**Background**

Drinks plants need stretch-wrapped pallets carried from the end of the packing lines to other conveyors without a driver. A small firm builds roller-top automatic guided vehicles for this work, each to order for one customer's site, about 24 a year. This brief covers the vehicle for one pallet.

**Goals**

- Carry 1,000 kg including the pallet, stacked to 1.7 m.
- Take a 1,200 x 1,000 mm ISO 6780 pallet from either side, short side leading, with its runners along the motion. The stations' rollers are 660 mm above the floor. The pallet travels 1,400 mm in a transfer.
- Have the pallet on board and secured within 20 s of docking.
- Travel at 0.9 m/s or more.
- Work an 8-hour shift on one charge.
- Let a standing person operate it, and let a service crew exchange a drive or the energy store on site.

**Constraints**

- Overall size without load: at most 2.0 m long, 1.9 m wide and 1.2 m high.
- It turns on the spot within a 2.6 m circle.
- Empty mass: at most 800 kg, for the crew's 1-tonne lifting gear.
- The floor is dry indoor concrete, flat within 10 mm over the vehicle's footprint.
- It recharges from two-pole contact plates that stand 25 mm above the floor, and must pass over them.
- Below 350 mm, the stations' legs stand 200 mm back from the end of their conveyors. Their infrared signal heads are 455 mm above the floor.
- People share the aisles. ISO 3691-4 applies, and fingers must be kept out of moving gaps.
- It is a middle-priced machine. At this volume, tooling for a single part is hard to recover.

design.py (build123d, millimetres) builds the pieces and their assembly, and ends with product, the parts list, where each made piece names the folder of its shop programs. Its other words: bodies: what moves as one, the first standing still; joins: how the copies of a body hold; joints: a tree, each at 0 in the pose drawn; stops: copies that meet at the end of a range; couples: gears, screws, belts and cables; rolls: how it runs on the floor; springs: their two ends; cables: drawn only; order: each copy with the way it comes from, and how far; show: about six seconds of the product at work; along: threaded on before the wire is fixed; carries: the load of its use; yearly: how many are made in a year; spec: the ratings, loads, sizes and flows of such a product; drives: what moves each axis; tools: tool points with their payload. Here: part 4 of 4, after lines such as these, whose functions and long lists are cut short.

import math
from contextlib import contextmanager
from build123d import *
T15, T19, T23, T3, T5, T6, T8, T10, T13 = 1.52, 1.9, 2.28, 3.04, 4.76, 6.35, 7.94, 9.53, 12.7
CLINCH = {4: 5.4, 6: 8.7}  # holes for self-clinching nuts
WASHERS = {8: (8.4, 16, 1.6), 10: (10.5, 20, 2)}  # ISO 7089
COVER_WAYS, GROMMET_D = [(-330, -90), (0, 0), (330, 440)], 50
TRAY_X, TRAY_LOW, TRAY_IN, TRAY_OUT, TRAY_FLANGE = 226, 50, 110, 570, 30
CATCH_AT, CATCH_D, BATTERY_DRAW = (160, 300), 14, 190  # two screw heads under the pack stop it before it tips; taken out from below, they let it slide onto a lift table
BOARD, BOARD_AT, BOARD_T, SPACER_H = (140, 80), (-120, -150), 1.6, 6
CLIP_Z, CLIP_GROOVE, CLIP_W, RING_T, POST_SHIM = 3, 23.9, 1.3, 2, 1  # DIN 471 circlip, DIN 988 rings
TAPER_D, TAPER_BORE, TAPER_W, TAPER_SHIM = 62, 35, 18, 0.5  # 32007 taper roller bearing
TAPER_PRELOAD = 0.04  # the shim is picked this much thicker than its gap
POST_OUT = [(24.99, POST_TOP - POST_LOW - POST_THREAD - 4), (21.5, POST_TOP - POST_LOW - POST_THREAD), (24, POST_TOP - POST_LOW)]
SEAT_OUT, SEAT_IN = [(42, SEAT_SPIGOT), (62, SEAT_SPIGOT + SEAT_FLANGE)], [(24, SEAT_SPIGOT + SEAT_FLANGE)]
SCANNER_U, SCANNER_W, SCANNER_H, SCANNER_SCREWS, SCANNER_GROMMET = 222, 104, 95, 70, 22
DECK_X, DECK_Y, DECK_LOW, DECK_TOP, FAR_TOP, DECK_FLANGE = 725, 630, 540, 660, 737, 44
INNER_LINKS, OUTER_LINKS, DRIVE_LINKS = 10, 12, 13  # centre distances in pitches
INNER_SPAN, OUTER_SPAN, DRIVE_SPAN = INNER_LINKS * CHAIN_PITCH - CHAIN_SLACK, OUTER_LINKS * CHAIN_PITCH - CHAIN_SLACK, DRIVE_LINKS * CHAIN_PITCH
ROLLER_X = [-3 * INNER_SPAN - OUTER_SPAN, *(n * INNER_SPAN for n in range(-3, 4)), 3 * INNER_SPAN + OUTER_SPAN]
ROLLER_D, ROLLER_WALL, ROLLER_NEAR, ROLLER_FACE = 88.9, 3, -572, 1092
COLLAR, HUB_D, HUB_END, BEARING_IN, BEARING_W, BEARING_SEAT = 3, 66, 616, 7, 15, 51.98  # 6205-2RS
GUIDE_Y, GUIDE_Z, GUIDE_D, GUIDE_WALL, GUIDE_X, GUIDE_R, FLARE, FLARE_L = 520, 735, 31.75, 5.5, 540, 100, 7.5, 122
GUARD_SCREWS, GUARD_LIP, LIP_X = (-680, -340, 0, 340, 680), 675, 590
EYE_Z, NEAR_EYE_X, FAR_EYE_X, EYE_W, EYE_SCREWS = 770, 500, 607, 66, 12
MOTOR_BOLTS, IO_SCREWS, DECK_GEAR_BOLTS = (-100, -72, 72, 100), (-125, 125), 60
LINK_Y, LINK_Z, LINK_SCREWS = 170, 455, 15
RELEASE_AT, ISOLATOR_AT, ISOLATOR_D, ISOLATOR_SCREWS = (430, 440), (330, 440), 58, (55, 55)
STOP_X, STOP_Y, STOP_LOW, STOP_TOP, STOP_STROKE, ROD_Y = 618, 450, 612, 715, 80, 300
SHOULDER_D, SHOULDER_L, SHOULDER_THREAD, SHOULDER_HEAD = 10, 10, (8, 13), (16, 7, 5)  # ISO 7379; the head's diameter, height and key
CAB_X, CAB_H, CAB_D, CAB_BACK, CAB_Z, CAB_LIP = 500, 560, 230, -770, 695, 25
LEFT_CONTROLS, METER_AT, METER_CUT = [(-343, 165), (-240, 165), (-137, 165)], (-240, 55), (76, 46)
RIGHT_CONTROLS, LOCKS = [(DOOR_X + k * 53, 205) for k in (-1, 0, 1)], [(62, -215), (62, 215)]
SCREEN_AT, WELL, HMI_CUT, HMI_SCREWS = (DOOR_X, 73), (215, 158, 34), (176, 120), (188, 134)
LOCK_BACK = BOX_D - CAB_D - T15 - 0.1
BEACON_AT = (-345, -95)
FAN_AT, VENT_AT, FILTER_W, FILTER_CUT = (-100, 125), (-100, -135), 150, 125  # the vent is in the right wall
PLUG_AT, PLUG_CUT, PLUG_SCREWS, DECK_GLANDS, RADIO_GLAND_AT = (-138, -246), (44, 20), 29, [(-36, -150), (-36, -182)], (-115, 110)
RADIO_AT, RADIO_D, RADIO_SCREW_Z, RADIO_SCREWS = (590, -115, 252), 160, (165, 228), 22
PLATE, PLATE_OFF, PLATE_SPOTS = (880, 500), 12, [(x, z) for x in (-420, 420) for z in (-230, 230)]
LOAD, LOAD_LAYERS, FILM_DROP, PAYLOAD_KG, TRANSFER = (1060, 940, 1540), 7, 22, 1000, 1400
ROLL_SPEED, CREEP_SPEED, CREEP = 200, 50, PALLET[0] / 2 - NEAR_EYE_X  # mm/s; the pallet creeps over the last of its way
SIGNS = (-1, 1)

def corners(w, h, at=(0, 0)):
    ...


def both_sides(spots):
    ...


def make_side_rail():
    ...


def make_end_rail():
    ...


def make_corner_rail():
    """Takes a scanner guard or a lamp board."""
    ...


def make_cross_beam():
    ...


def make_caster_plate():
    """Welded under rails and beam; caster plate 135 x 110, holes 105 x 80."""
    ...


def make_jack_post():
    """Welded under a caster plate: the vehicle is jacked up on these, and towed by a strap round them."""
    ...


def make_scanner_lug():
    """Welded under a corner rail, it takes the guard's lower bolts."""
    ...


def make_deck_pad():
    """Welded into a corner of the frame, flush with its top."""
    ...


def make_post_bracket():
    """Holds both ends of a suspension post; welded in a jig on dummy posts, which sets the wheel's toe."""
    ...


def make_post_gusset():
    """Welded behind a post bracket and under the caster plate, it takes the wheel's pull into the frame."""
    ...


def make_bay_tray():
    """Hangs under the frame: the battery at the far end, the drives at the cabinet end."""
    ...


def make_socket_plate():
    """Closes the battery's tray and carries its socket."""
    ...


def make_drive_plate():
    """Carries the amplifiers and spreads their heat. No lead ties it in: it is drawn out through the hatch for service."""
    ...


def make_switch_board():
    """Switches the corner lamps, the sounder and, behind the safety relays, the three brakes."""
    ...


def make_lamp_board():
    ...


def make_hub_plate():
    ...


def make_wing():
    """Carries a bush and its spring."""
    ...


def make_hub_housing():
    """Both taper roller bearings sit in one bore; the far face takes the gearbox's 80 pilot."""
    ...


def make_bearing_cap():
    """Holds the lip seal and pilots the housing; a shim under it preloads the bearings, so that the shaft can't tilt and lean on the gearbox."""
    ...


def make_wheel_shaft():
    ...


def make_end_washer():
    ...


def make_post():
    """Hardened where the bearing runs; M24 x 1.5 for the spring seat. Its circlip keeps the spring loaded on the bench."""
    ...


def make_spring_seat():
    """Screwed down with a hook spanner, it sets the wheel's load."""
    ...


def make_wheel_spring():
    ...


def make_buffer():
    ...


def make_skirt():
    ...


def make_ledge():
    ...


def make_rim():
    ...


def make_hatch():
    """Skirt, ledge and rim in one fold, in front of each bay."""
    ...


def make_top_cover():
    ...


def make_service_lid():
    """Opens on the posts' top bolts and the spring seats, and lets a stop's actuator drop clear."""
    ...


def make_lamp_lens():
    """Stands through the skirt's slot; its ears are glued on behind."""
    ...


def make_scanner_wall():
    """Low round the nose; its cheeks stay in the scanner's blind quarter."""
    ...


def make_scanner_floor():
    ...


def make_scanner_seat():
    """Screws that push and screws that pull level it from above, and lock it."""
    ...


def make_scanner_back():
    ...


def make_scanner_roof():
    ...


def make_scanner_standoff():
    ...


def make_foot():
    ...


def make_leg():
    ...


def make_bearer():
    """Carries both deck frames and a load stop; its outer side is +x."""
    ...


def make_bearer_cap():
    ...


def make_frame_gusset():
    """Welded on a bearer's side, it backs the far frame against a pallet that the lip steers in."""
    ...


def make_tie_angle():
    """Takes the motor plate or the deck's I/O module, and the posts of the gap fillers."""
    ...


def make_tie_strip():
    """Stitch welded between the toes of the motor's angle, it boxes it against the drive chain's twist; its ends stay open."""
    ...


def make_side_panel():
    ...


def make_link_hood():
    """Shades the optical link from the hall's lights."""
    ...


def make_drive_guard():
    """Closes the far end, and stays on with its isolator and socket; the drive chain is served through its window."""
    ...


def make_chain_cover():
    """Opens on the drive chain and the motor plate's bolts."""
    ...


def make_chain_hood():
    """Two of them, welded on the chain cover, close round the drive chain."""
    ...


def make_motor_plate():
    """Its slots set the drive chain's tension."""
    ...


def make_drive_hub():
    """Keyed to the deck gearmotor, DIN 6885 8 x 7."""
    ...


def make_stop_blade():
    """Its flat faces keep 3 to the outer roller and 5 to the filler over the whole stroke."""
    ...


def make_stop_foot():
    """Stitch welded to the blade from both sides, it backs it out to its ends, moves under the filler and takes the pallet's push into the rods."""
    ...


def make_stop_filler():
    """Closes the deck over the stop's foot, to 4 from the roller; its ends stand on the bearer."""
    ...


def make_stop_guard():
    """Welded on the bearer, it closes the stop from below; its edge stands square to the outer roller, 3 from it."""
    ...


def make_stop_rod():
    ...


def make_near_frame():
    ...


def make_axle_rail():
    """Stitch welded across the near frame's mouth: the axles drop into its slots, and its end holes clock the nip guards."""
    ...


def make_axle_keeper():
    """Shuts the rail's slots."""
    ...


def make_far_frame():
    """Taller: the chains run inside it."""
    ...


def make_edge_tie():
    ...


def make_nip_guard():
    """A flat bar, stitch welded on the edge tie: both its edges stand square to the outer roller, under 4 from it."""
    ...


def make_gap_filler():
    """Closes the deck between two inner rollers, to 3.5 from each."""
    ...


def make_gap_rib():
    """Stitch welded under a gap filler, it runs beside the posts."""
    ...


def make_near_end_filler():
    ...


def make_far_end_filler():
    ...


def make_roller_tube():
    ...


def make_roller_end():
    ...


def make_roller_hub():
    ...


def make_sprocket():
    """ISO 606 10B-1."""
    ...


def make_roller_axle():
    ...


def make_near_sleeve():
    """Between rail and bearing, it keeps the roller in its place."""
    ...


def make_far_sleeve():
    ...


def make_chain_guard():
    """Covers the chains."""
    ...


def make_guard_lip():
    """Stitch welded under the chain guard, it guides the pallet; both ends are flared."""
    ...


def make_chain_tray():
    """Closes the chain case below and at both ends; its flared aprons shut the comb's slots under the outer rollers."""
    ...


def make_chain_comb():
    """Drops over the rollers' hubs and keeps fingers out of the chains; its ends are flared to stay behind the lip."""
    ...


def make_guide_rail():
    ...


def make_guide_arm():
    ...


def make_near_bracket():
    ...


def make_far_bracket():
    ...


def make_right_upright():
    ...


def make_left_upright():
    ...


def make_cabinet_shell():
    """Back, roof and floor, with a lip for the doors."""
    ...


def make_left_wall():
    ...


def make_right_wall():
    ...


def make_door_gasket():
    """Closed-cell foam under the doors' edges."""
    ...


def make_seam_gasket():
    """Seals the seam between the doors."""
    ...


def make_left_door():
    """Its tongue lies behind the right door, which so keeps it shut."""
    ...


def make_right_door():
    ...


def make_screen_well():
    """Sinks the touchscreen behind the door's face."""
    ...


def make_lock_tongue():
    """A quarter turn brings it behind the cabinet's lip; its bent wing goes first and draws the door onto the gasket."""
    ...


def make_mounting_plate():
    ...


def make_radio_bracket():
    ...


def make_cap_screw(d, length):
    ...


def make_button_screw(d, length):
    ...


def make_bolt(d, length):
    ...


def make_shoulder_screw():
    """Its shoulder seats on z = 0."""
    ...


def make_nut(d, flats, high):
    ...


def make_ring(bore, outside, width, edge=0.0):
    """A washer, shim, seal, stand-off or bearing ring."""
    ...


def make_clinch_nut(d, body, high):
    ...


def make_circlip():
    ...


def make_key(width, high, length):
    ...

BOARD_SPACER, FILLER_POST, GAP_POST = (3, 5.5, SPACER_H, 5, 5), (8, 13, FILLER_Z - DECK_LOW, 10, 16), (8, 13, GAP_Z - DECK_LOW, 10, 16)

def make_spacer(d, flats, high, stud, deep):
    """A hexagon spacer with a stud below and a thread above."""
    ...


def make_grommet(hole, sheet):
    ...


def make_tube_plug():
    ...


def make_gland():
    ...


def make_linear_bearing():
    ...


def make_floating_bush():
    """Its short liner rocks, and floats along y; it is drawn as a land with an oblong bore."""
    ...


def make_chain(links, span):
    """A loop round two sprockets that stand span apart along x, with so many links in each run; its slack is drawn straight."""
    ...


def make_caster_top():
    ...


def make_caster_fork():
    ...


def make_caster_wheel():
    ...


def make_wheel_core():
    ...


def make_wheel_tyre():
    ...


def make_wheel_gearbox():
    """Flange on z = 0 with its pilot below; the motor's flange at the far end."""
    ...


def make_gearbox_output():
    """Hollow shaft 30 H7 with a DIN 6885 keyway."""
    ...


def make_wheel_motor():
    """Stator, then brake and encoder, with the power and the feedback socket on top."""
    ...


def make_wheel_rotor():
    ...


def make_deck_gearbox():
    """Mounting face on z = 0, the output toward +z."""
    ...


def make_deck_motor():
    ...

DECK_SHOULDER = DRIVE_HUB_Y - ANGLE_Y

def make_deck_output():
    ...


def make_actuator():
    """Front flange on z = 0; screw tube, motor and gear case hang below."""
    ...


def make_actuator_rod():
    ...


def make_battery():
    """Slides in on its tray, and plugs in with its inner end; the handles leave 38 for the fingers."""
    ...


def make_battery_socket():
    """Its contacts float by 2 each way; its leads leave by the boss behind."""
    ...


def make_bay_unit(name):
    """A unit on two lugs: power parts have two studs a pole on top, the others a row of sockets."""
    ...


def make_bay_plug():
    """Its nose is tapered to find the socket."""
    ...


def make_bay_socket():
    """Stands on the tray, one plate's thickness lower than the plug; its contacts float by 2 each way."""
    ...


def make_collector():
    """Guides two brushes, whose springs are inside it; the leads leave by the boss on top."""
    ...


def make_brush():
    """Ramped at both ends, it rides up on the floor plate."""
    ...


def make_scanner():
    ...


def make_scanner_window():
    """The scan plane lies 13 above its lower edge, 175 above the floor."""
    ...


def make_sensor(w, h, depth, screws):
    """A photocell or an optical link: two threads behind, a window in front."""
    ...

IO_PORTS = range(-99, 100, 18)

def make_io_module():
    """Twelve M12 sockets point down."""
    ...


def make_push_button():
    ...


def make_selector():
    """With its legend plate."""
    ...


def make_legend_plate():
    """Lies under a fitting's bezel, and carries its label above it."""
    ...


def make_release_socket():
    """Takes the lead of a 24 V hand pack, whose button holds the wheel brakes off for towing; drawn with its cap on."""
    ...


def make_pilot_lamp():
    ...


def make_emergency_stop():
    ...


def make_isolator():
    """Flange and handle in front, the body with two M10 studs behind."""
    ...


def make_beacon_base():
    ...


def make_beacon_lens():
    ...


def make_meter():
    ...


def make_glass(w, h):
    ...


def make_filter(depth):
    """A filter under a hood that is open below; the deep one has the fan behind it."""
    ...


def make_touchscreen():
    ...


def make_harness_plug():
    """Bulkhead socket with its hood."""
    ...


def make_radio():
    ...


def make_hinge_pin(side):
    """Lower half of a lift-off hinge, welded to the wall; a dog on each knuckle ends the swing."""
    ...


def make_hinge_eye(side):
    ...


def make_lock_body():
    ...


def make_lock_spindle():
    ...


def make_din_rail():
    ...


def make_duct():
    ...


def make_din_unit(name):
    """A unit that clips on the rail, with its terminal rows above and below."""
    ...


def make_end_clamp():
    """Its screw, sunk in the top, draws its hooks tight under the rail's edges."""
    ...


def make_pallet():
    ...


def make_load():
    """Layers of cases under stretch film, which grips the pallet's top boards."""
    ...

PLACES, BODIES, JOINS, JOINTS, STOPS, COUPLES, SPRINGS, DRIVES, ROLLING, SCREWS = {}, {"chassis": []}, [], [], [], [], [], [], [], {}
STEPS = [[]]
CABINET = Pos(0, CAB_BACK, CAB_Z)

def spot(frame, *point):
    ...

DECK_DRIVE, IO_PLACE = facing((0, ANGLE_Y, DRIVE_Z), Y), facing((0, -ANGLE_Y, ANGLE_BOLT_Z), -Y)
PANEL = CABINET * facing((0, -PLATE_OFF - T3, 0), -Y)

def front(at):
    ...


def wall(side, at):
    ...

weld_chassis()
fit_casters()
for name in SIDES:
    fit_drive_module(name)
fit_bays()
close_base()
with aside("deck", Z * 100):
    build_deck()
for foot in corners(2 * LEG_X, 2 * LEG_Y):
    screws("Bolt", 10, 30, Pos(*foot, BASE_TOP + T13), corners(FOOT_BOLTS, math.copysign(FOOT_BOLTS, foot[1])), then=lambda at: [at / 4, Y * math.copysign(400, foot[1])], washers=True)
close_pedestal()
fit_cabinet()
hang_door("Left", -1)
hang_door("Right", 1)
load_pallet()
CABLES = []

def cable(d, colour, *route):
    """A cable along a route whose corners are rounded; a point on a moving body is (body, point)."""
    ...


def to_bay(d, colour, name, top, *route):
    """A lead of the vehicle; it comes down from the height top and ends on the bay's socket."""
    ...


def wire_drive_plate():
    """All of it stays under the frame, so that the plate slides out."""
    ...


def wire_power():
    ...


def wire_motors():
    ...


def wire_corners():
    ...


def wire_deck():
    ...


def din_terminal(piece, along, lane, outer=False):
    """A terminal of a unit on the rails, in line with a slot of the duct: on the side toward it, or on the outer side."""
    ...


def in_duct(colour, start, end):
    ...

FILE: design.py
def wire_cabinet():
    (way_x, way_y), hood = COVER_WAYS[0], wall(-1, PLUG_AT)
    top, rear, x = spot(hood, 8, 17, 36), spot(hood, -30, 0, 30), way_x - 9
    to_bay(10, "black", "signal trunk", 256, top, (*top[:2], top[2] + 38), (top[0], -830, top[2] + 38), (top[0], -590, 380), (x, -590, 380), (x, way_y, 380), (x, way_y, 256))
    x = way_x + 9
    to_bay(9, "black", "control supply", 270, rear, (rear[0], -800, rear[2]), (rear[0], -605, 360), (x, -605, 360), (x, way_y, 360), (x, way_y, 270))
    for k, at in enumerate(DECK_GLANDS):  # the deck's trunk, and the switched supply of its actuators
        gland, port, end = wall(-1, at), spot(IO_PLACE, IO_PORTS[k], -30, 14), spot(PANEL, *din_terminal("Terminal strip", 20 * k - 60, 21, True))
        outside, drop, below = spot(gland, 0, 0, 55), 406 - 10 * k, end[2] - 35 - 14 * k
        cable(7, "black", port, (*port[:2], drop), (outside[0], -620, drop), (outside[0], -720, outside[2]), outside, spot(gland, 0, 0, -50), (-410, end[1], below), (*end[:2], below), end)
    for along, lane, colour in ((-20, 30, "black"), (20, 30, "grey")):
        start, end = spot(hood, along / 2, 0, -12), spot(PANEL, *din_terminal("Terminal strip", along, lane, True))
        cable(7, colour, start, (-420, *start[1:]), (*end[:2], start[2]), end)
    for colour, first, second, lane in (
        ("red", ("Terminal strip", 60), ("Breakers", -20), 14),
        ("red", ("Breakers", 20), ("Converter", -20), 14),
        ("blue", ("Converter", 0), ("PLC", -20), 19),
        ("blue", ("Converter", 20), ("Navigation computer", -60), 14),
        ("blue", ("Breakers", 0), ("Safety controller", 20), 24),
        ("yellow", ("Terminal strip", 40), ("Safety controller", -20), 29),
        ("yellow", ("Terminal strip", 20), ("Safety controller", 0), 14),
        ("yellow", ("Safety controller", 0), ("Relay bank", -20), 34),
        ("yellow", ("Relay bank", 40), ("Safety controller", 20), 44),
        ("blue", ("Converter", 40), ("Relay bank", 0), 29),
        ("red", ("Relay bank", 0), ("Terminal strip", -20), 39),
        ("grey", ("Terminal strip", 0), ("IO module", 0), 24),
        ("grey", ("Terminal strip", -40), ("Relay bank", 20), 44),
        ("green", ("PLC", 40), ("Network switch", 0), 39),
        ("green", ("Network switch", 20), ("Navigation computer", -20), 24),
        ("grey", ("Navigation computer", 60), ("Gyro", 0), 19),
    ):
        in_duct(colour, din_terminal(*first, lane), din_terminal(*second, lane))
    output, common = din_terminal("IO module", 0, 30, True), din_terminal("Terminal strip", -60, 20)
    for colour, s, way in (("red", 1, [output, (output[0], 207, 30)]), ("blue", -1, [common, (common[0], 0, 20), (-400, 0, 20), (-400, 207, 20)])):
        beacon = CABINET * Pos(BEACON_AT[0] + 4 * s, BEACON_AT[1], 0)
        cable(3, colour, *(spot(PANEL, *p) for p in way), spot(beacon, 0, 0, 207), spot(beacon, 0, 0, CAB_H / 2 - 45))
    start, fan = spot(PANEL, *din_terminal("PLC", -40, 40, True)), spot(wall(-1, FAN_AT), -40, 44, -55)
    cable(4, "grey", start, (*start[:2], start[2] + 25), (-400, fan[1], start[2] + 25), (-400, *fan[1:]), fan)
    start, gland, end = spot(PANEL, *din_terminal("Network switch", 0, 40, True)), wall(1, RADIO_GLAND_AT), spot(CABINET * Pos(RADIO_AT), -30, 0, 0)
    inside = spot(gland, 0, 0, -70)
    cable(6, "green", start, (*start[:2], start[2] + 40), (inside[0] - 60, inside[1], start[2] + 40), inside, (*end[:2], inside[2]), end)
    for door, s, start, end in (
        ("left door", -1, din_terminal("PLC", 0, 50), spot(front(LEFT_CONTROLS[0]), 0, 0, -45)),
        ("left door", -1, din_terminal("Breakers", 30, 55), spot(front(METER_AT), -20, 0, -30)),
        ("right door", 1, din_terminal("Safety controller", 40, 49), spot(front(RIGHT_CONTROLS[2]), 0, 0, -45)),
        ("right door", 1, din_terminal("Network switch", 20, 54), spot(front(SCREEN_AT), 60, 0, -WELL[2] - 28)),
    ):
        lane, behind = start[2], end[1] + 18
        inside = [spot(PANEL, *p) for p in (start, (start[0], 0, lane), (s * 432, 0, lane), (s * 432, -50, lane + 20))]
        cable(4, "grey", *inside, (door, spot(CABINET, s * 440, -190, -50)), (door, (s * 400, behind, end[2])), (door, (end[0], behind, end[2])), (door, end))
    left, right = [spot(front(at), 0, 0, -45) for at in LEFT_CONTROLS] + [spot(front(METER_AT), 0, 0, -30)], [spot(front(at), 0, 0, -45) for at in RIGHT_CONTROLS]
    for door, ends in (("left door", left), ("right door", right)):
        for a, b in zip(ends, ends[1:]):
            cable(3, "blue", *((door, p) for p in (a, (a[0], a[1] + 13, a[2]), (b[0], a[1] + 13, b[2]), b)))


wire_drive_plate()
wire_power()
wire_motors()
wire_corners()
wire_deck()
wire_cabinet()


def placed(name, piece):
    return [place * piece for place in PLACES[name]]


if __name__ == "__main__":
    assembly = Compound(children=[
        *placed("End rail", make_end_rail()),  # End rail
        *placed("Corner rail", make_corner_rail()),  # Corner rail
        *placed("Weld nut M8", make_nut(8, 14, 6.5)),  # Weld nut M8
        *placed("Scanner lug", make_scanner_lug()),  # Scanner lug
        *placed("Side rail", make_side_rail()),  # Side rail
        *placed("Cross beam", make_cross_beam()),  # Cross beam
        *placed("Deck pad", make_deck_pad()),  # Deck pad

        *placed("Caster plate", make_caster_plate()),  # Caster plate
        *placed("Jack post", make_jack_post()),  # Jack post
        *placed("Post bracket", make_post_bracket()),  # Post bracket
        *placed("Post gusset", make_post_gusset()),  # Post gusset
        *placed("Bay tray", make_bay_tray()),  # Bay tray
        *placed("Socket plate", make_socket_plate()),  # Socket plate
        *placed("Clinch nut M6", make_clinch_nut(6, 11, 4)),  # Clinch nut M6
        *placed("Caster top", make_caster_top()),  # Caster top
        *placed("Caster fork", make_caster_fork()),  # Caster fork
        *placed("Caster wheel", make_caster_wheel()),  # Caster wheel
        *placed("Hub plate", make_hub_plate()),  # Hub plate
        *placed("Wing", make_wing()),  # Wing
        *placed("Hub housing", make_hub_housing()),  # Hub housing
        *placed("Wheel shaft", make_wheel_shaft()),  # Wheel shaft
        *placed("Taper bearing cone", make_ring(TAPER_BORE, 47, TAPER_W, 1)),  # Taper bearing cone
        *placed("Taper bearing cup", make_ring(47.1, TAPER_D, TAPER_W, 1)),  # Taper bearing cup
        *placed("Bearing shim", make_ring(50, 61.9, TAPER_SHIM + TAPER_PRELOAD)),  # Bearing shim
        *placed("Bearing cap", make_bearing_cap()),  # Bearing cap
        *placed("Lip seal", make_ring(35, 52, 7, 0.5)),  # Lip seal
        *placed("Key 8x50", make_key(8, 7, 50)),  # Key 8x50
        *placed("Wheel gearbox", make_wheel_gearbox()),  # Wheel gearbox
        *placed("Gearbox output", make_gearbox_output()),  # Gearbox output
        *placed("Wheel motor", make_wheel_motor()),  # Wheel motor
        *placed("Wheel rotor", make_wheel_rotor()),  # Wheel rotor
        *placed("Wheel core", make_wheel_core()),  # Wheel core
        *placed("Wheel tyre", make_wheel_tyre()),  # Wheel tyre
        *placed("End washer", make_end_washer()),  # End washer
        *placed("Linear bearing", make_linear_bearing()),  # Linear bearing
        *placed("Floating bush", make_floating_bush()),  # Floating bush
        *placed("Post", make_post()),  # Post
        *placed("Buffer", make_buffer()),  # Buffer
        *placed("Support ring", make_ring(25.1, 35, RING_T)),  # Support ring
        *placed("Circlip", make_circlip()),  # Circlip
        *placed("Wheel spring", make_wheel_spring()),  # Wheel spring
        *placed("Spring seat", make_spring_seat()),  # Spring seat
        *placed("Lock nut M24", make_nut(24, 36, 12)),  # Lock nut M24
        *placed("Post shim", make_ring(13, 19, POST_SHIM)),  # Post shim
        *placed("Drive plate", make_drive_plate()),  # Drive plate
        *placed("Bay socket", make_bay_socket()),  # Bay socket
        *placed("Bay plug", make_bay_plug()),  # Bay plug
        *placed("Wheel amplifier", make_bay_unit("Wheel amplifier")),  # Wheel amplifier
        *placed("Deck amplifier", make_bay_unit("Deck amplifier")),  # Deck amplifier
        *placed("Contactor", make_bay_unit("Contactor")),  # Contactor
        *placed("Precharge resistor", make_bay_unit("Precharge resistor")),  # Precharge resistor
        *placed("Bus bar", make_bay_unit("Bus bar")),  # Bus bar
        *placed("Signal hub", make_bay_unit("Signal hub")),  # Signal hub
        *placed("Main fuse", make_bay_unit("Main fuse")),  # Main fuse
        *placed("Control fuse", make_bay_unit("Control fuse")),  # Control fuse
        *placed("Sounder", make_bay_unit("Sounder")),  # Sounder
        *placed("Board spacer", make_spacer(*BOARD_SPACER)),  # Board spacer
        *placed("Switch board", make_switch_board()),  # Switch board
        *placed("Charging collector", make_collector()),  # Charging collector
        *placed("Charging brush", make_brush()),  # Charging brush
        *placed("Battery socket", make_battery_socket()),  # Battery socket
        *placed("Battery", make_battery()),  # Battery
        *placed("Lamp board", make_lamp_board()),  # Lamp board
        *placed("Ledge", make_ledge()),  # Ledge
        *placed("Rim", make_rim()),  # Rim
        *placed("Skirt", make_skirt()),  # Skirt
        *placed("Lamp lens", make_lamp_lens()),  # Lamp lens
        *placed("Hatch", make_hatch()),  # Hatch
        *placed("Top cover", make_top_cover()),  # Top cover
        *placed("Service lid", make_service_lid()),  # Service lid
        *placed("Grommet", make_grommet(GROMMET_D, T23)),  # Grommet
        *placed("Scanner standoff", make_scanner_standoff()),  # Scanner standoff
        *placed("Scanner wall", make_scanner_wall()),  # Scanner wall
        *placed("Scanner floor", make_scanner_floor()),  # Scanner floor
        *placed("Scanner back", make_scanner_back()),  # Scanner back
        *placed("Small grommet", make_grommet(SCANNER_GROMMET, T5)),  # Small grommet
        *placed("Scanner seat", make_scanner_seat()),  # Scanner seat
        *placed("Scanner", make_scanner()),  # Scanner
        *placed("Scanner window", make_scanner_window()),  # Scanner window
        *placed("Scanner roof", make_scanner_roof()),  # Scanner roof
        *placed("Bearer", make_bearer()),  # Bearer
        *placed("Tie angle", make_tie_angle()),  # Tie angle
        *placed("Tie strip", make_tie_strip()),  # Tie strip
        *placed("Bearer cap", make_bearer_cap()),  # Bearer cap
        *placed("Leg", make_leg()),  # Leg
        *placed("Foot", make_foot()),  # Foot
        *placed("Stop guard", make_stop_guard()),  # Stop guard
        *placed("Frame gusset", make_frame_gusset()),  # Frame gusset
        *placed("Stop actuator", make_actuator()),  # Stop actuator
        *placed("Actuator rod", make_actuator_rod()),  # Actuator rod
        *placed("Stop rod", make_stop_rod()),  # Stop rod
        *placed("Stop foot", make_stop_foot()),  # Stop foot
        *placed("Stop blade", make_stop_blade()),  # Stop blade
        *placed("Shoulder screw", make_shoulder_screw()),  # Shoulder screw
        *placed("Motor plate", make_motor_plate()),  # Motor plate
        *placed("Deck gearbox", make_deck_gearbox()),  # Deck gearbox
        *placed("Deck motor", make_deck_motor()),  # Deck motor
        *placed("Deck output shaft", make_deck_output()),  # Deck output shaft
        *placed("Key 8x28", make_key(8, 7, 28)),  # Key 8x28
        *placed("Drive hub", make_drive_hub()),  # Drive hub
        *placed("Sprocket", make_sprocket()),  # Sprocket
        *placed("Washer M8", make_ring(*WASHERS[8])),  # Washer M8
        *placed("Deck IO module", make_io_module()),  # Deck IO module
        *placed("Chain tray", make_chain_tray()),  # Chain tray
        *placed("Clinch nut M4", make_clinch_nut(4, 7.9, 2)),  # Clinch nut M4
        *placed("Far frame", make_far_frame()),  # Far frame
        *placed("Weld nut M10", make_nut(10, 17, 8)),  # Weld nut M10
        *placed("Roller tube", make_roller_tube()),  # Roller tube
        *placed("Roller end", make_roller_end()),  # Roller end
        *placed("Roller hub", make_roller_hub()),  # Roller hub
        *placed("Roller axle", make_roller_axle()),  # Roller axle
        *placed("Bearing inner ring", make_ring(25, 33.6, BEARING_W, 0.3)),  # Bearing inner ring
        *placed("Bearing outer ring", make_ring(33.7, 52, BEARING_W, 0.3)),  # Bearing outer ring
        *placed("Near sleeve", make_near_sleeve()),  # Near sleeve
        *placed("Far sleeve", make_far_sleeve()),  # Far sleeve
        *placed("Drive chain", make_chain(DRIVE_LINKS, DRIVE_SPAN)),  # Drive chain
        *placed("Inner chain", make_chain(INNER_LINKS, INNER_SPAN)),  # Inner chain
        *placed("Outer chain", make_chain(OUTER_LINKS, OUTER_SPAN)),  # Outer chain
        *placed("Chain comb", make_chain_comb()),  # Chain comb
        *placed("Filler post", make_spacer(*FILLER_POST)),  # Filler post
        *placed("Stop filler", make_stop_filler()),  # Stop filler
        *placed("Gap post", make_spacer(*GAP_POST)),  # Gap post
        *placed("Gap filler", make_gap_filler()),  # Gap filler
        *placed("Gap rib", make_gap_rib()),  # Gap rib
        *placed("Far end filler", make_far_end_filler()),  # Far end filler
        *placed("Near end filler", make_near_end_filler()),  # Near end filler
        *placed("Edge tie", make_edge_tie()),  # Edge tie
        *placed("Nip guard", make_nip_guard()),  # Nip guard
        *placed("Near frame", make_near_frame()),  # Near frame
        *placed("Axle rail", make_axle_rail()),  # Axle rail
        *placed("Axle keeper", make_axle_keeper()),  # Axle keeper
        *placed("Near bracket", make_near_bracket()),  # Near bracket
        *placed("Chain guard", make_chain_guard()),  # Chain guard
        *placed("Guard lip", make_guard_lip()),  # Guard lip
        *placed("Far bracket", make_far_bracket()),  # Far bracket
        *placed("Photocell", make_sensor(42, 32, 24, EYE_SCREWS)),  # Photocell
        *placed("Guide rail", make_guide_rail()),  # Guide rail
        *placed("Guide arm", make_guide_arm()),  # Guide arm
        *placed("Tube plug", make_tube_plug()),  # Tube plug
        *placed("Washer M10", make_ring(*WASHERS[10])),  # Washer M10
        *placed("Side panel", make_side_panel()),  # Side panel
        *placed("Link hood", make_link_hood()),  # Link hood
        *placed("Optical link", make_sensor(50, 56, 24, LINK_SCREWS)),  # Optical link
        *placed("Drive guard", make_drive_guard()),  # Drive guard
        *placed("Release socket", make_release_socket()),  # Release socket
        *placed("Chain cover", make_chain_cover()),  # Chain cover
        *placed("Chain hood", make_chain_hood()),  # Chain hood
        *placed("Emergency stop", make_emergency_stop()),  # Emergency stop
        *placed("Ring nut", make_nut(22, 27, 6)),  # Ring nut
        *placed("Isolator", make_isolator()),  # Isolator
        *placed("Left upright", make_left_upright()),  # Left upright
        *placed("Right upright", make_right_upright()),  # Right upright
        *placed("Cabinet shell", make_cabinet_shell()),  # Cabinet shell
        *placed("Left wall", make_left_wall()),  # Left wall
        *placed("Left hinge pin", make_hinge_pin(-1)),  # Left hinge pin
        *placed("Right wall", make_right_wall()),  # Right wall
        *placed("Right hinge pin", make_hinge_pin(1)),  # Right hinge pin
        *placed("Plate standoff", make_ring(6, 8.7, PLATE_OFF)),  # Plate standoff
        *placed("Harness plug", make_harness_plug()),  # Harness plug
        *placed("Cable gland", make_gland()),  # Cable gland
        *placed("Gland nut", make_nut(16, 22, 5)),  # Gland nut
        *placed("Radio bracket", make_radio_bracket()),  # Radio bracket
        *placed("Radio", make_radio()),  # Radio
        *placed("Mounting plate", make_mounting_plate()),  # Mounting plate
        *placed("DIN rail", make_din_rail()),  # DIN rail
        *placed("Wire duct", make_duct()),  # Wire duct
        *placed("PLC", make_din_unit("PLC")),  # PLC
        *placed("IO module", make_din_unit("IO module")),  # IO module
        *placed("Safety controller", make_din_unit("Safety controller")),  # Safety controller
        *placed("Network switch", make_din_unit("Network switch")),  # Network switch
        *placed("Navigation computer", make_din_unit("Navigation computer")),  # Navigation computer
        *placed("Gyro", make_din_unit("Gyro")),  # Gyro
        *placed("Terminal strip", make_din_unit("Terminal strip")),  # Terminal strip
        *placed("Breakers", make_din_unit("Breakers")),  # Breakers
        *placed("Converter", make_din_unit("Converter")),  # Converter
        *placed("Relay bank", make_din_unit("Relay bank")),  # Relay bank
        *placed("End clamp", make_end_clamp()),  # End clamp
        *placed("Beacon base", make_beacon_base()),  # Beacon base
        *placed("Beacon lens", make_beacon_lens()),  # Beacon lens
        *placed("Door gasket", make_door_gasket()),  # Door gasket
        *placed("Filter fan", make_filter(55)),  # Filter fan
        *placed("Outlet filter", make_filter(20)),  # Outlet filter
        *placed("Left door", make_left_door()),  # Left door
        *placed("Left hinge eye", make_hinge_eye(-1)),  # Left hinge eye
        *placed("Seam gasket", make_seam_gasket()),  # Seam gasket
        *placed("Selector", make_selector()),  # Selector
        *placed("Legend plate", make_legend_plate()),  # Legend plate
        *placed("Pilot lamp", make_pilot_lamp()),  # Pilot lamp
        *placed("Push button", make_push_button()),  # Push button
        *placed("Battery meter", make_meter()),  # Battery meter
        *placed("Meter glass", make_glass(54, 32)),  # Meter glass
        *placed("Right door", make_right_door()),  # Right door
        *placed("Right hinge eye", make_hinge_eye(1)),  # Right hinge eye
        *placed("Screen well", make_screen_well()),  # Screen well
        *placed("Touchscreen", make_touchscreen()),  # Touchscreen
        *placed("Screen glass", make_glass(154, 90)),  # Screen glass
        *placed("Lock body", make_lock_body()),  # Lock body
        *placed("Lock spindle", make_lock_spindle()),  # Lock spindle
        *placed("Lock tongue", make_lock_tongue()),  # Lock tongue
        *placed("Pallet", make_pallet()),  # Pallet
        *placed("Load", make_load()),  # Load
        *placed("Bolt M8x20", make_bolt(8, 20)),  # Bolt M8x20
        *placed("Bolt M8x25", make_bolt(8, 25)),  # Bolt M8x25
        *placed("Bolt M10x25", make_bolt(10, 25)),  # Bolt M10x25
        *placed("Bolt M10x30", make_bolt(10, 30)),  # Bolt M10x30
        *placed("Bolt M12x25", make_bolt(12, 25)),  # Bolt M12x25
        *placed("Bolt M12x30", make_bolt(12, 30)),  # Bolt M12x30
        *placed("Cap screw M4x10", make_cap_screw(4, 10)),  # Cap screw M4x10
        *placed("Cap screw M4x12", make_cap_screw(4, 12)),  # Cap screw M4x12
        *placed("Cap screw M5x8", make_cap_screw(5, 8)),  # Cap screw M5x8
        *placed("Cap screw M5x12", make_cap_screw(5, 12)),  # Cap screw M5x12
        *placed("Cap screw M5x16", make_cap_screw(5, 16)),  # Cap screw M5x16
        *placed("Cap screw M6x10", make_cap_screw(6, 10)),  # Cap screw M6x10
        *placed("Cap screw M6x12", make_cap_screw(6, 12)),  # Cap screw M6x12
        *placed("Cap screw M6x16", make_cap_screw(6, 16)),  # Cap screw M6x16
        *placed("Cap screw M6x25", make_cap_screw(6, 25)),  # Cap screw M6x25
        *placed("Cap screw M8x16", make_cap_screw(8, 16)),  # Cap screw M8x16
        *placed("Cap screw M8x30", make_cap_screw(8, 30)),  # Cap screw M8x30
        *placed("Cap screw M8x50", make_cap_screw(8, 50)),  # Cap screw M8x50
        *placed("Cap screw M10x20", make_cap_screw(10, 20)),  # Cap screw M10x20
        *placed("Button screw M3x6", make_button_screw(3, 6)),  # Button screw M3x6
        *placed("Button screw M4x6", make_button_screw(4, 6)),  # Button screw M4x6
        *placed("Button screw M4x8", make_button_screw(4, 8)),  # Button screw M4x8
        *placed("Button screw M4x10", make_button_screw(4, 10)),  # Button screw M4x10
        *placed("Button screw M4x12", make_button_screw(4, 12)),  # Button screw M4x12
        *placed("Button screw M5x8", make_button_screw(5, 8)),  # Button screw M5x8
        *placed("Button screw M5x10", make_button_screw(5, 10)),  # Button screw M5x10
        *placed("Button screw M6x12", make_button_screw(6, 12)),  # Button screw M6x12
        *placed("Button screw M6x16", make_button_screw(6, 16)),  # Button screw M6x16
        *placed("Button screw M8x12", make_button_screw(8, 12)),  # Button screw M8x12
    ])


def made(material, finish, *names, **more):
    return {name: {"folder": name.lower().replace(" ", "_"), "material": material, "finish": finish, **more} for name in names}


def bought(name, finish, material, grams, *threads, **more):
    return {"bought": name, "finish": finish, "material": material, "grams": grams, **({"threads": [t for group in threads for t in group]} if threads else {}), **more}


def thread(d, start, end, spots=((0, 0),), male=False, pitch=None):
    pitch = pitch or {3: 0.5, 4: 0.7, 5: 0.8, 6: 1, 8: 1.25, 10: 1.5, 12: 1.75}[d]
    return [{"male": male, "d": d, "pitch": pitch, "from": [*at, start], "to": [*at, end]} for at in spots]


def conveyed(way):
    return {"conveyor": round(-360 * way / (math.pi * ROLLER_D), 1), "transfer": way}


S235, S355, DC01, STEEL, PLASTIC, ALU = "mild steel S235", "structural steel S355", "steel DC01", "steel", "PC", "aluminium"
BLUE, DARK, GREY, LIGHT, YELLOW, BLACK, ZINC = "#1b2152 paint", "#2b2b30 paint", "#55555a paint", "#c3c5c0 paint", "#e0c81e paint", "black plastic", "zinc steel"
BARREL = thread(22, 0, -16, male=True, pitch=1.5)
CASTER = "twin-wheel swivel caster 150 mm, polyurethane, 750 kg"
WHEEL = "drive wheel 200 x 70, polyurethane on cast iron, bore 30 H7 with keyway"
WHEEL_DRIVE = "planetary gearbox 30:1 with servo motor 48 V 750 W, 24 V spring brake and safety encoder"
DECK_GEARMOTOR = "right-angle hypoid gearbox 70:1 with brushless motor 48 V 400 W, 24 V spring brake and Hall sensors"
ACTUATOR = "self-locking linear actuator 24 V 90 W, 1000 N, 25 mm/s, stroke 100, with settable end switches"
CHARGER = "two-pole charging collector 100 A, each brush sprung through 10 mm at 40 N"
SCANNER, BEACON, LOCK = "safety laser scanner 270 degrees, 24 V 7 W", "LED beacon, red, 24 V 2 W", "quarter-turn lock M22 with friction spring"
METER, HMI, TAPER = "battery meter 48 V 0.5 W", "touchscreen 7 inch, 24 V 8 W, with gasket and brass inserts", "taper roller bearing 32007, 35 x 62 x 18"

product = {
    "name": "Roller-top pallet AGV",
    "yearly": 24,
    "pieces": {
        **made(S355, DARK, "Side rail", "End rail", "Corner rail", "Cross beam", "Caster plate", "Deck pad", "Hub plate", "Wing", "Frame gusset"),
        **made(S235, DARK, "Post bracket", "Post gusset", "Jack post", "Scanner lug", "Bay tray", "Socket plate", "Foot", "Leg", "Bearer", "Bearer cap", "Tie angle", "Tie strip", "Drive guard", "Motor plate"),
        **made(DC01, DARK, "Side panel", "Stop guard", "Chain tray", "Chain comb", "Chain hood", "Chain cover"),
        **made(DC01, BLUE, "Skirt", "Ledge", "Rim"),
        **made(S355, BLUE, "Hatch"),
        **made(S235, BLUE, "Top cover", "Service lid"),
        **made(S235, YELLOW, "Scanner wall", "Scanner floor", "Scanner back", "Scanner roof"),
        **made(S235, GREY, "Near frame", "Axle rail", "Far frame", "Chain guard", "Guard lip", "Near bracket", "Far bracket", "Left upright", "Right upright"),
        **made(DC01, LIGHT, "Cabinet shell", "Left wall", "Right wall", "Left door", "Right door", "Screen well"),
        **made(S235, LIGHT, "Radio bracket"),
        **made(S235, ZINC, "End washer", "Edge tie", "Roller tube", "Roller end", "Roller hub", "Near sleeve", "Far sleeve", "Drive hub", "Guide arm", "Link hood", "Lock tongue", "Mounting plate"),
        **made(S235, ZINC, "Nip guard", "Axle keeper", "Stop filler", "Scanner seat", "Gap filler", "Gap rib", "Far end filler", "Near end filler"),
        **made(S355, ZINC, "Stop blade", "Stop foot", "Sprocket", "Guide rail"),
        **made("free-cutting steel 11SMnPb30", ZINC, "Bearing cap", "Scanner standoff"),
        **made("free-cutting steel 11SMnPb30", ZINC, "Spring seat", threads=thread(24, 0, SEAT_OUT[1][1], pitch=1.5)),
        **made("steel C45", STEEL, "Post", threads=thread(24, POST_OUT[2][1], POST_OUT[1][1], male=True, pitch=1.5)),
        **made("steel C45", STEEL, "Roller axle"),
        **made("alloy steel 42CrMo4", STEEL, "Wheel shaft", "Stop rod"),
        **made("spring steel", "blackened steel", "Wheel spring"),
        **made("aluminium 6061-T6", ALU, "Hub housing", "Drive plate"),
        **made("acrylic", "#2a3cff plastic", "Lamp lens"),
        **made("rubber NBR", "black rubber", "Buffer"),
        **made("foam", "black rubber", "Door gasket", "Seam gasket"),
        **made("FR4", "green plastic", "Switch board", "Lamp board"),
        **{name: {"bought": f"{standard} M{d}x{length}"} for name, (standard, d, length) in SCREWS.items()},
        **{f"Washer M{d}": {"bought": f"ISO7089 M{d}"} for d in WASHERS},
        **{f"Clinch nut M{d}": {"bought": f"CLINCH M{d}"} for d in CLINCH},
        "Lock nut M24": {"bought": "ISO4035 M24x1.5"},
        "Plate standoff": {"bought": "STANDOFF M6x12"},
        "Cable gland": {"bought": "GLAND M16", "finish": BLACK},
        "Bearing inner ring": {"bought": "BEARING 6205"},
        "Bearing outer ring": {"bought": "BEARING 6205"},
        "Weld nut M10": bought("weld nut DIN 929 M10", STEEL, S235, 10, thread(10, 0, 8)),
        "Weld nut M8": bought("weld nut DIN 929 M8", STEEL, S235, 6, thread(8, 0, 6.5)),
        "Ring nut": bought("ring nut M22 x 1.5", BLACK, "PA6", 3, thread(22, 0, 6, pitch=1.5)),
        "Gland nut": bought("gland lock nut M16 x 1.5", BLACK, "PA6", 2, thread(16, 0, 5, pitch=1.5)),
        "Board spacer": bought("hexagon spacer M3 x 6, male and female", "brass", "brass C360", 1, thread(3, 0, -5, male=True), thread(3, SPACER_H, 1)),
        "Filler post": bought("hexagon spacer M8 x 110, male and female", ZINC, STEEL, 125, thread(8, 0, -FILLER_POST[3], male=True), thread(8, FILLER_POST[2], FILLER_POST[2] - FILLER_POST[4])),
        "Gap post": bought("hexagon spacer M8 x 100, male and female", ZINC, STEEL, 114, thread(8, 0, -GAP_POST[3], male=True), thread(8, GAP_POST[2], GAP_POST[2] - GAP_POST[4])),
        "Shoulder screw": bought("shoulder screw ISO 7379 10 x 10, thread M8", "blackened steel", STEEL, 21, thread(8, 0, -SHOULDER_THREAD[1], male=True)),
        "Circlip": bought("circlip DIN 471 25 x 1.2", "blackened steel", "spring steel", 2, flexible=True),
        "Support ring": bought("support ring DIN 988 S 25 x 35 x 2", "blackened steel", "spring steel", 7),
        "Bearing shim": bought("shim ring DIN 988 50 x 62, picked to fit", STEEL, DC01, 4),
        "Post shim": bought("shim ring DIN 988 13 x 19, picked to fit", STEEL, DC01, 1),
        "Key 8x28": bought("parallel key DIN 6885 A 8 x 7 x 28", STEEL, "steel C45", 12),
        "Key 8x50": bought("parallel key DIN 6885 A 8 x 7 x 50", STEEL, "steel C45", 21),
        "Grommet": bought("open grommet for a 50 hole", "black rubber", "rubber EPDM", 7),
        "Small grommet": bought("open grommet for a 22 hole", "black rubber", "rubber EPDM", 3),
        "Tube plug": bought("ribbed plug for 31.75 tube", BLACK, "LDPE", 5),
        "Lip seal": bought("shaft seal DIN 3760 35 x 52 x 7", "black rubber", "rubber NBR", 14),
        "Taper bearing cone": bought(TAPER, STEEL, "bearing steel 100Cr6", 140),
        "Taper bearing cup": bought(TAPER, STEEL, "bearing steel 100Cr6", 85),
        "Linear bearing": bought("tandem flanged plain bush 25 x 40 x 112 with polymer liners, 14 kN static", ALU, ALU, 270),
        "Floating bush": bought("flanged plain bush 25 x 40 x 112 with a self-aligning polymer liner that floats 1.5, 7 kN static", ALU, ALU, 240),
        "Drive chain": bought("roller chain ISO 606 10B-1, 44 links", "blackened steel", STEEL, 650),
        "Inner chain": bought("roller chain ISO 606 10B-1, 38 links", "blackened steel", STEEL, 560),
        "Outer chain": bought("roller chain ISO 606 10B-1, 42 links", "blackened steel", STEEL, 620),
        "Caster top": bought(CASTER, ZINC, STEEL, 1300),
        "Caster fork": bought(CASTER, ZINC, STEEL, 1600),
        "Caster wheel": bought(CASTER, "#8a4a1c rubber", "TPU", 3200),
        "Wheel core": bought(WHEEL, "grey paint", "cast iron", 6200),
        "Wheel tyre": bought(WHEEL, "#8a4a1c rubber", "TPU", 740),
        "Wheel gearbox": bought(WHEEL_DRIVE, ALU, STEEL, 3000),
        "Gearbox output": bought(WHEEL_DRIVE, STEEL, STEEL, 800),
        "Wheel motor": bought(WHEEL_DRIVE, "black paint", STEEL, 2800),
        "Wheel rotor": bought(WHEEL_DRIVE, STEEL, STEEL, 900),
        "Deck gearbox": bought(DECK_GEARMOTOR, "#3a5a8c paint", ALU, 3400, thread(8, 0, -16, corners(DECK_GEAR_BOLTS, DECK_GEAR_BOLTS))),
        "Deck motor": bought(DECK_GEARMOTOR, "black paint", STEEL, 1900),
        "Deck output shaft": bought(DECK_GEARMOTOR, STEEL, STEEL, 550, thread(12, DECK_SHOULDER + 36, DECK_SHOULDER + 10)),
        "Stop actuator": bought(ACTUATOR, ALU, ALU, 1300),
        "Actuator rod": bought(ACTUATOR, "chrome", STEEL, 200, thread(8, 0, -18)),
        "Battery": bought("LiFePO4 battery pack 51.2 V 100 Ah with BMS protection, thermistors, 125 A breaker and two M8 inserts in its base", "#d8d8d8 paint", STEEL, 43000, thread(8, 0, 14, both_sides([(CATCH_AT[0], CATCH_AT[1] - TRAY_OUT)]))),
        "Battery socket": bought("floating blind-mate connector 150 A with data contacts", BLACK, PLASTIC, 220),
        **{f"Bay {half}": bought(f"modular rack and panel connector with 150 A, 60 A and signal contacts, {half} half", BLACK, PLASTIC, 450) for half in ("plug", "socket")},
        "Wheel amplifier": bought("servo amplifier 48 V 60 A peak, CANopen, quick-stop input, safe torque off", "black paint", ALU, 750),
        "Deck amplifier": bought("brushless motor amplifier 48 V 25 A peak, CANopen, quick-stop input, safe torque off", "black paint", ALU, 450),
        "Contactor": bought("DC contactor 100 A, coil 24 V, with mirror contact", BLACK, PLASTIC, 400),
        "Precharge resistor": bought("precharge relay and resistor 22 ohm", "brass", ALU, 90),
        "Bus bar": bought("two-pole bus bar 150 A with three 40 A branch fuses", BLACK, PLASTIC, 200),
        "Signal hub": bought("signal and Ethernet distribution box 24 V 2 W", "grey plastic", PLASTIC, 350),
        "Main fuse": bought("fuse 100 A 80 V in its holder", BLACK, PLASTIC, 130),
        "Control fuse": bought("fuse 20 A 80 V in a two-pole holder", BLACK, PLASTIC, 60),
        "Sounder": bought("warning sounder 24 V 2 W", BLACK, PLASTIC, 80),
        "Charging collector": bought(CHARGER, BLACK, "PA6", 330),
        "Charging brush": bought(CHARGER, "copper", "copper", 400),
        "Release socket": bought("keyed panel socket 22 mm, 24 V 4 A, with cap", BLACK, PLASTIC, 35, BARREL),
        "Isolator": bought("battery isolator switch 150 A, with brass inserts", "red plastic", PLASTIC, 220, thread(4, 0, 9, corners(*ISOLATOR_SCREWS))),
        "Scanner": bought(SCANNER, "#e0c81e plastic", ALU, 900, thread(5, 0, 10, corners(SCANNER_SCREWS, SCANNER_SCREWS))),
        "Scanner window": bought(SCANNER, BLACK, PLASTIC, 300),
        "Photocell": bought("diffuse photocell 24 V 1 W, with brass inserts", BLACK, PLASTIC, 45, thread(4, 0, 12, both_sides([(EYE_SCREWS, 0)]))),
        "Optical link": bought("infrared docking sensor and data link 24 V 2 W, with brass inserts", "#c8c8c4 plastic", PLASTIC, 90, thread(4, 0, 12, both_sides([(LINK_SCREWS, 0)]))),
        "Deck IO module": bought("field I/O module 24 V 3 W, with safe inputs, and two 5 A motor outputs on a supply of their own", BLACK, PLASTIC, 480),
        "Emergency stop": bought("emergency stop button 22 mm, two break contacts", "#a01c24 plastic", PLASTIC, 60, BARREL),
        "Selector": bought("selector switch 22 mm", BLACK, PLASTIC, 45, BARREL),
        "Push button": bought("push button 22 mm", BLACK, PLASTIC, 35, BARREL),
        "Legend plate": bought("legend carrier for a 22 mm fitting", BLACK, PLASTIC, 2),
        "Pilot lamp": bought("LED pilot lamp 22 mm, green, 24 V 0.5 W", "#38e08a plastic", PLASTIC, 25, BARREL),
        "Beacon base": bought(BEACON, "#d9d0d0 plastic", PLASTIC, 80, BARREL),
        "Beacon lens": bought(BEACON, "#ff3a48 plastic", PLASTIC, 90),
        "Battery meter": bought(METER, "#1c2030 plastic", PLASTIC, 70),
        "Meter glass": bought(METER, "#aab4c4 plastic", PLASTIC, 2),
        "Touchscreen": bought(HMI, "#6c6c6a plastic", PLASTIC, 560, thread(4, 0, 7, corners(*HMI_SCREWS))),
        "Screen glass": bought(HMI, "#e4e0dc plastic", "glass", 35),
        "Filter fan": bought("filter fan 24 V 5 W, snap-in, cut-out 125", "#bcc8c8 plastic", "ABS", 420),
        "Outlet filter": bought("outlet filter, snap-in, cut-out 125", "#bcc8c8 plastic", "ABS", 150),
        "Harness plug": bought("heavy-duty keyed connector, socket and hood", "#a8a8ac paint", ALU, 220, thread(4, 0, 9, both_sides([(PLUG_SCREWS, 0)]))),
        "Radio": bought("Wi-Fi client with antenna, 24 V 5 W, with brass inserts", "white plastic", PLASTIC, 300, thread(4, 0, 9, [(0, s * RADIO_SCREWS) for s in SIGNS])),
        **{f"{hand} hinge {half}": bought(f"weld-on lift-off hinge, {hand.lower()} hand, {half} half", LIGHT, S235, 28) for hand in ("Left", "Right") for half in ("pin", "eye")},
        "Lock body": bought(LOCK, "chrome", "zinc", 35, BARREL),
        "Lock spindle": bought(LOCK, "chrome", "zinc", 20, thread(5, LOCK_BACK - T3 + 0.2, LOCK_BACK + 9)),
        "DIN rail": bought("mounting rail EN 60715 35 x 7.5", ZINC, STEEL, 290),
        "End clamp": bought("screwed end clamp for EN 60715 rail", "grey plastic", "PA6", 14),
        "Wire duct": bought("slotted wire duct 40 x 60", "grey plastic", "PVC", 220),
        "PLC": bought("PLC with CANopen, 24 V 12 W, rail clip", "#4a5a66 plastic", PLASTIC, 420),
        "IO module": bought("digital I/O module 24 V 3 W, rail clip", "#4a5a66 plastic", PLASTIC, 260),
        "Safety controller": bought("safety controller with speed monitor for two encoders, 24 V 6 W, rail clip", "yellow plastic", PLASTIC, 450),
        "Network switch": bought("Ethernet switch 24 V 4 W, rail clip", "#2c4a7c plastic", PLASTIC, 350),
        "Navigation computer": bought("fanless navigation computer 24 V 25 W, rail clip", "black paint", PLASTIC, 1500),
        "Gyro": bought("gyro module 24 V 1 W, rail clip", "orange plastic", PLASTIC, 120),
        "Terminal strip": bought("terminal blocks, rail clip", "grey plastic", "PA6", 330),
        "Breakers": bought("DC circuit breakers 16 A, 10 A and 2 x 6 A, rail clip", "white plastic", PLASTIC, 480),
        "Converter": bought("DC/DC converter 48 V to 24 V 20 A, rail clip", ALU, PLASTIC, 1350),
        "Relay bank": bought("force-guided relays 24 V 2 W, two instant and two delayed, contacts 10 A, rail clip", "orange plastic", PLASTIC, 380),
        "Pallet": bought("pallet ISO 6780 1200 x 1000", "#a23a48 paint", "pine", 28000, prop=True),
        "Load": bought("stretch-wrapped stack of cases", "#b9c2c8 plastic", "PET", 400000, prop=True),
    },
    "bodies": BODIES,
    # Welds are MIG, TIG on the cabinet's sheet, and projection welds under weld nuts; long seams are stitched
    # Every screw in metal goes in with thread-locker, but only those that turn are listed as glued
    "joins": JOINS,
    "joints": JOINTS,
    "stops": STOPS,
    "couples": COUPLES,
    "springs": SPRINGS,
    "drives": DRIVES,
    "rolls": {"along": [0, -1, 0], "wheels": ROLLING},
    "tools": [{"on": "Roller axle-5", "at": [0, 0, DECK_TOP], "payload_kg": PAYLOAD_KG}],
    "carries": [{"on": [f"Roller tube-{n}" for n in range(2, len(ROLLER_X))], "newtons": PAYLOAD_KG * 9.81}],
    # 51.2 V, 100 A: battery with its breaker > socket > isolator > bay connector > main fuse > two contactors (precharge across the second) > bus bar, on 16 mm2.
    #   Behind the main fuse: the third contactor > charging collector, which is dead until docked; and the control fuse, with a stud in and out for each pole > cabinet.
    #   The supply stays under 60 V and floats against the frame, so there is no protective earth. Every lead of the drive plate goes through the bay connector.
    #   Wheel motors (18 A, 54 A peak) and deck motor (10 A, 20 A peak): bus bar's 40 A fuse > amplifier > orange motor cable;
    #   wheel encoders on the green cables, the deck motor's Hall sensors in its motor cable.
    # 24 V, 20 A: harness plug > terminal strip > breakers > converter > PLC, safety controller, computer, switch, fan, beacon, radio, doors;
    #   and back through the signal trunk to the signal hub: scanners (black: 24 V, safe outputs and field selection; green: data), CAN, quick stop,
    #   safe torque off and the battery's data (violet), contactor and precharge coils, switch board J1 and J2. Lamps: J6, J7. Sounder: J8.
    # Switched 24 V, 10 A: converter > two instant relays in series > terminal strip > second deck cable > the I/O module's motor supply > two stop actuators (3.8 A each).
    # Brake supply, 24 V, 2 A: converter > two delayed relays in series > signal trunk > switch board J9 > J3 to J5 > motor cables > three brakes (0.5 A each).
    #   It has no other source in service, so a shorted transistor or lead can't hold a brake off. J10 reads the three coils back; Zener clamps drop them fast.
    #   For towing, a hand pack on the release socket > J11 lifts the two wheel brakes while its button is held, with the vehicle dead.
    # Safe speed: each encoder's safe channels (yellow) > signal hub > signal trunk > safety controller, which picks the scanners' fields by speed and
    #   direction, and allows the short docking field only under 0.3 m/s.
    # Stop circuit: three stop buttons and both scanners > safety controller > relay bank, whose mirror contacts it reads back. A trip cuts the stop actuators
    #   at once, and the amplifiers ramp the motors down at 1 m/s2 (safe stop 1). At standstill, after 1.2 s at the latest, or as soon as the ramp isn't kept,
    #   the delayed relays open safe torque off, both drive contactors and the brake supply. So the brakes only hold, unless a drive fails.
    # A lead with several cores is drawn as one cable, without its plugs and ties
    "cables": CABLES,
    "order": STEPS[0],
    "show": [
        {"light": True, "move": {"upper lock": 90, "lower lock": 90}, "seconds": 0.4},
        {"move": {"roll": 900}, "seconds": 1.6},
        {"move": {"left stop": -STOP_STROKE, "right stop": -STOP_STROKE}, "seconds": 0.8},
        {"move": conveyed(560), "seconds": 1.1},
        {"move": conveyed(CREEP), "seconds": (560 - CREEP) / ROLL_SPEED / 2.5},
        {"move": conveyed(0), "seconds": CREEP / CREEP_SPEED / 2.5},
        {"move": {"left stop": 0, "right stop": 0}, "seconds": 0.8},
        {"move": {"roll": 1500}, "seconds": 1.1},
    ],

    "spec": {
        "grams": 643000,
        "volts": 51.2,
        "watts": 480,
        "run_hours": 8,
        "loads": [  # a loaded pallet creeps against a stop with the rollers at peak torque, is steered in by a flare, or runs along a guide
            {"on": "Stop blade-1", "newtons": 6000, "way": [1, 0, 0], "at": [STOP_X - T8, 0, STOP_TOP - 20]},
            {"on": "Guide rail-1", "newtons": 4400, "way": [0, -1, 0], "at": [GUIDE_X + 45, -GUIDE_Y - 5, GUIDE_Z]},
            {"on": "Chain guard-1", "newtons": 4400, "way": [0, 1, 0], "at": [LIP_X + 38, GUIDE_Y + 5, FAR_TOP + T5 / 2]},
            {"on": "Guide rail-1", "newtons": 1000, "way": [0, -1, 0], "at": [0, -GUIDE_Y, GUIDE_Z]},
            {"on": "Guard lip-1", "newtons": 1000, "way": [0, 1, 0], "at": [0, GUIDE_Y, GUARD_LIP + 15]},
        ],
    },
}
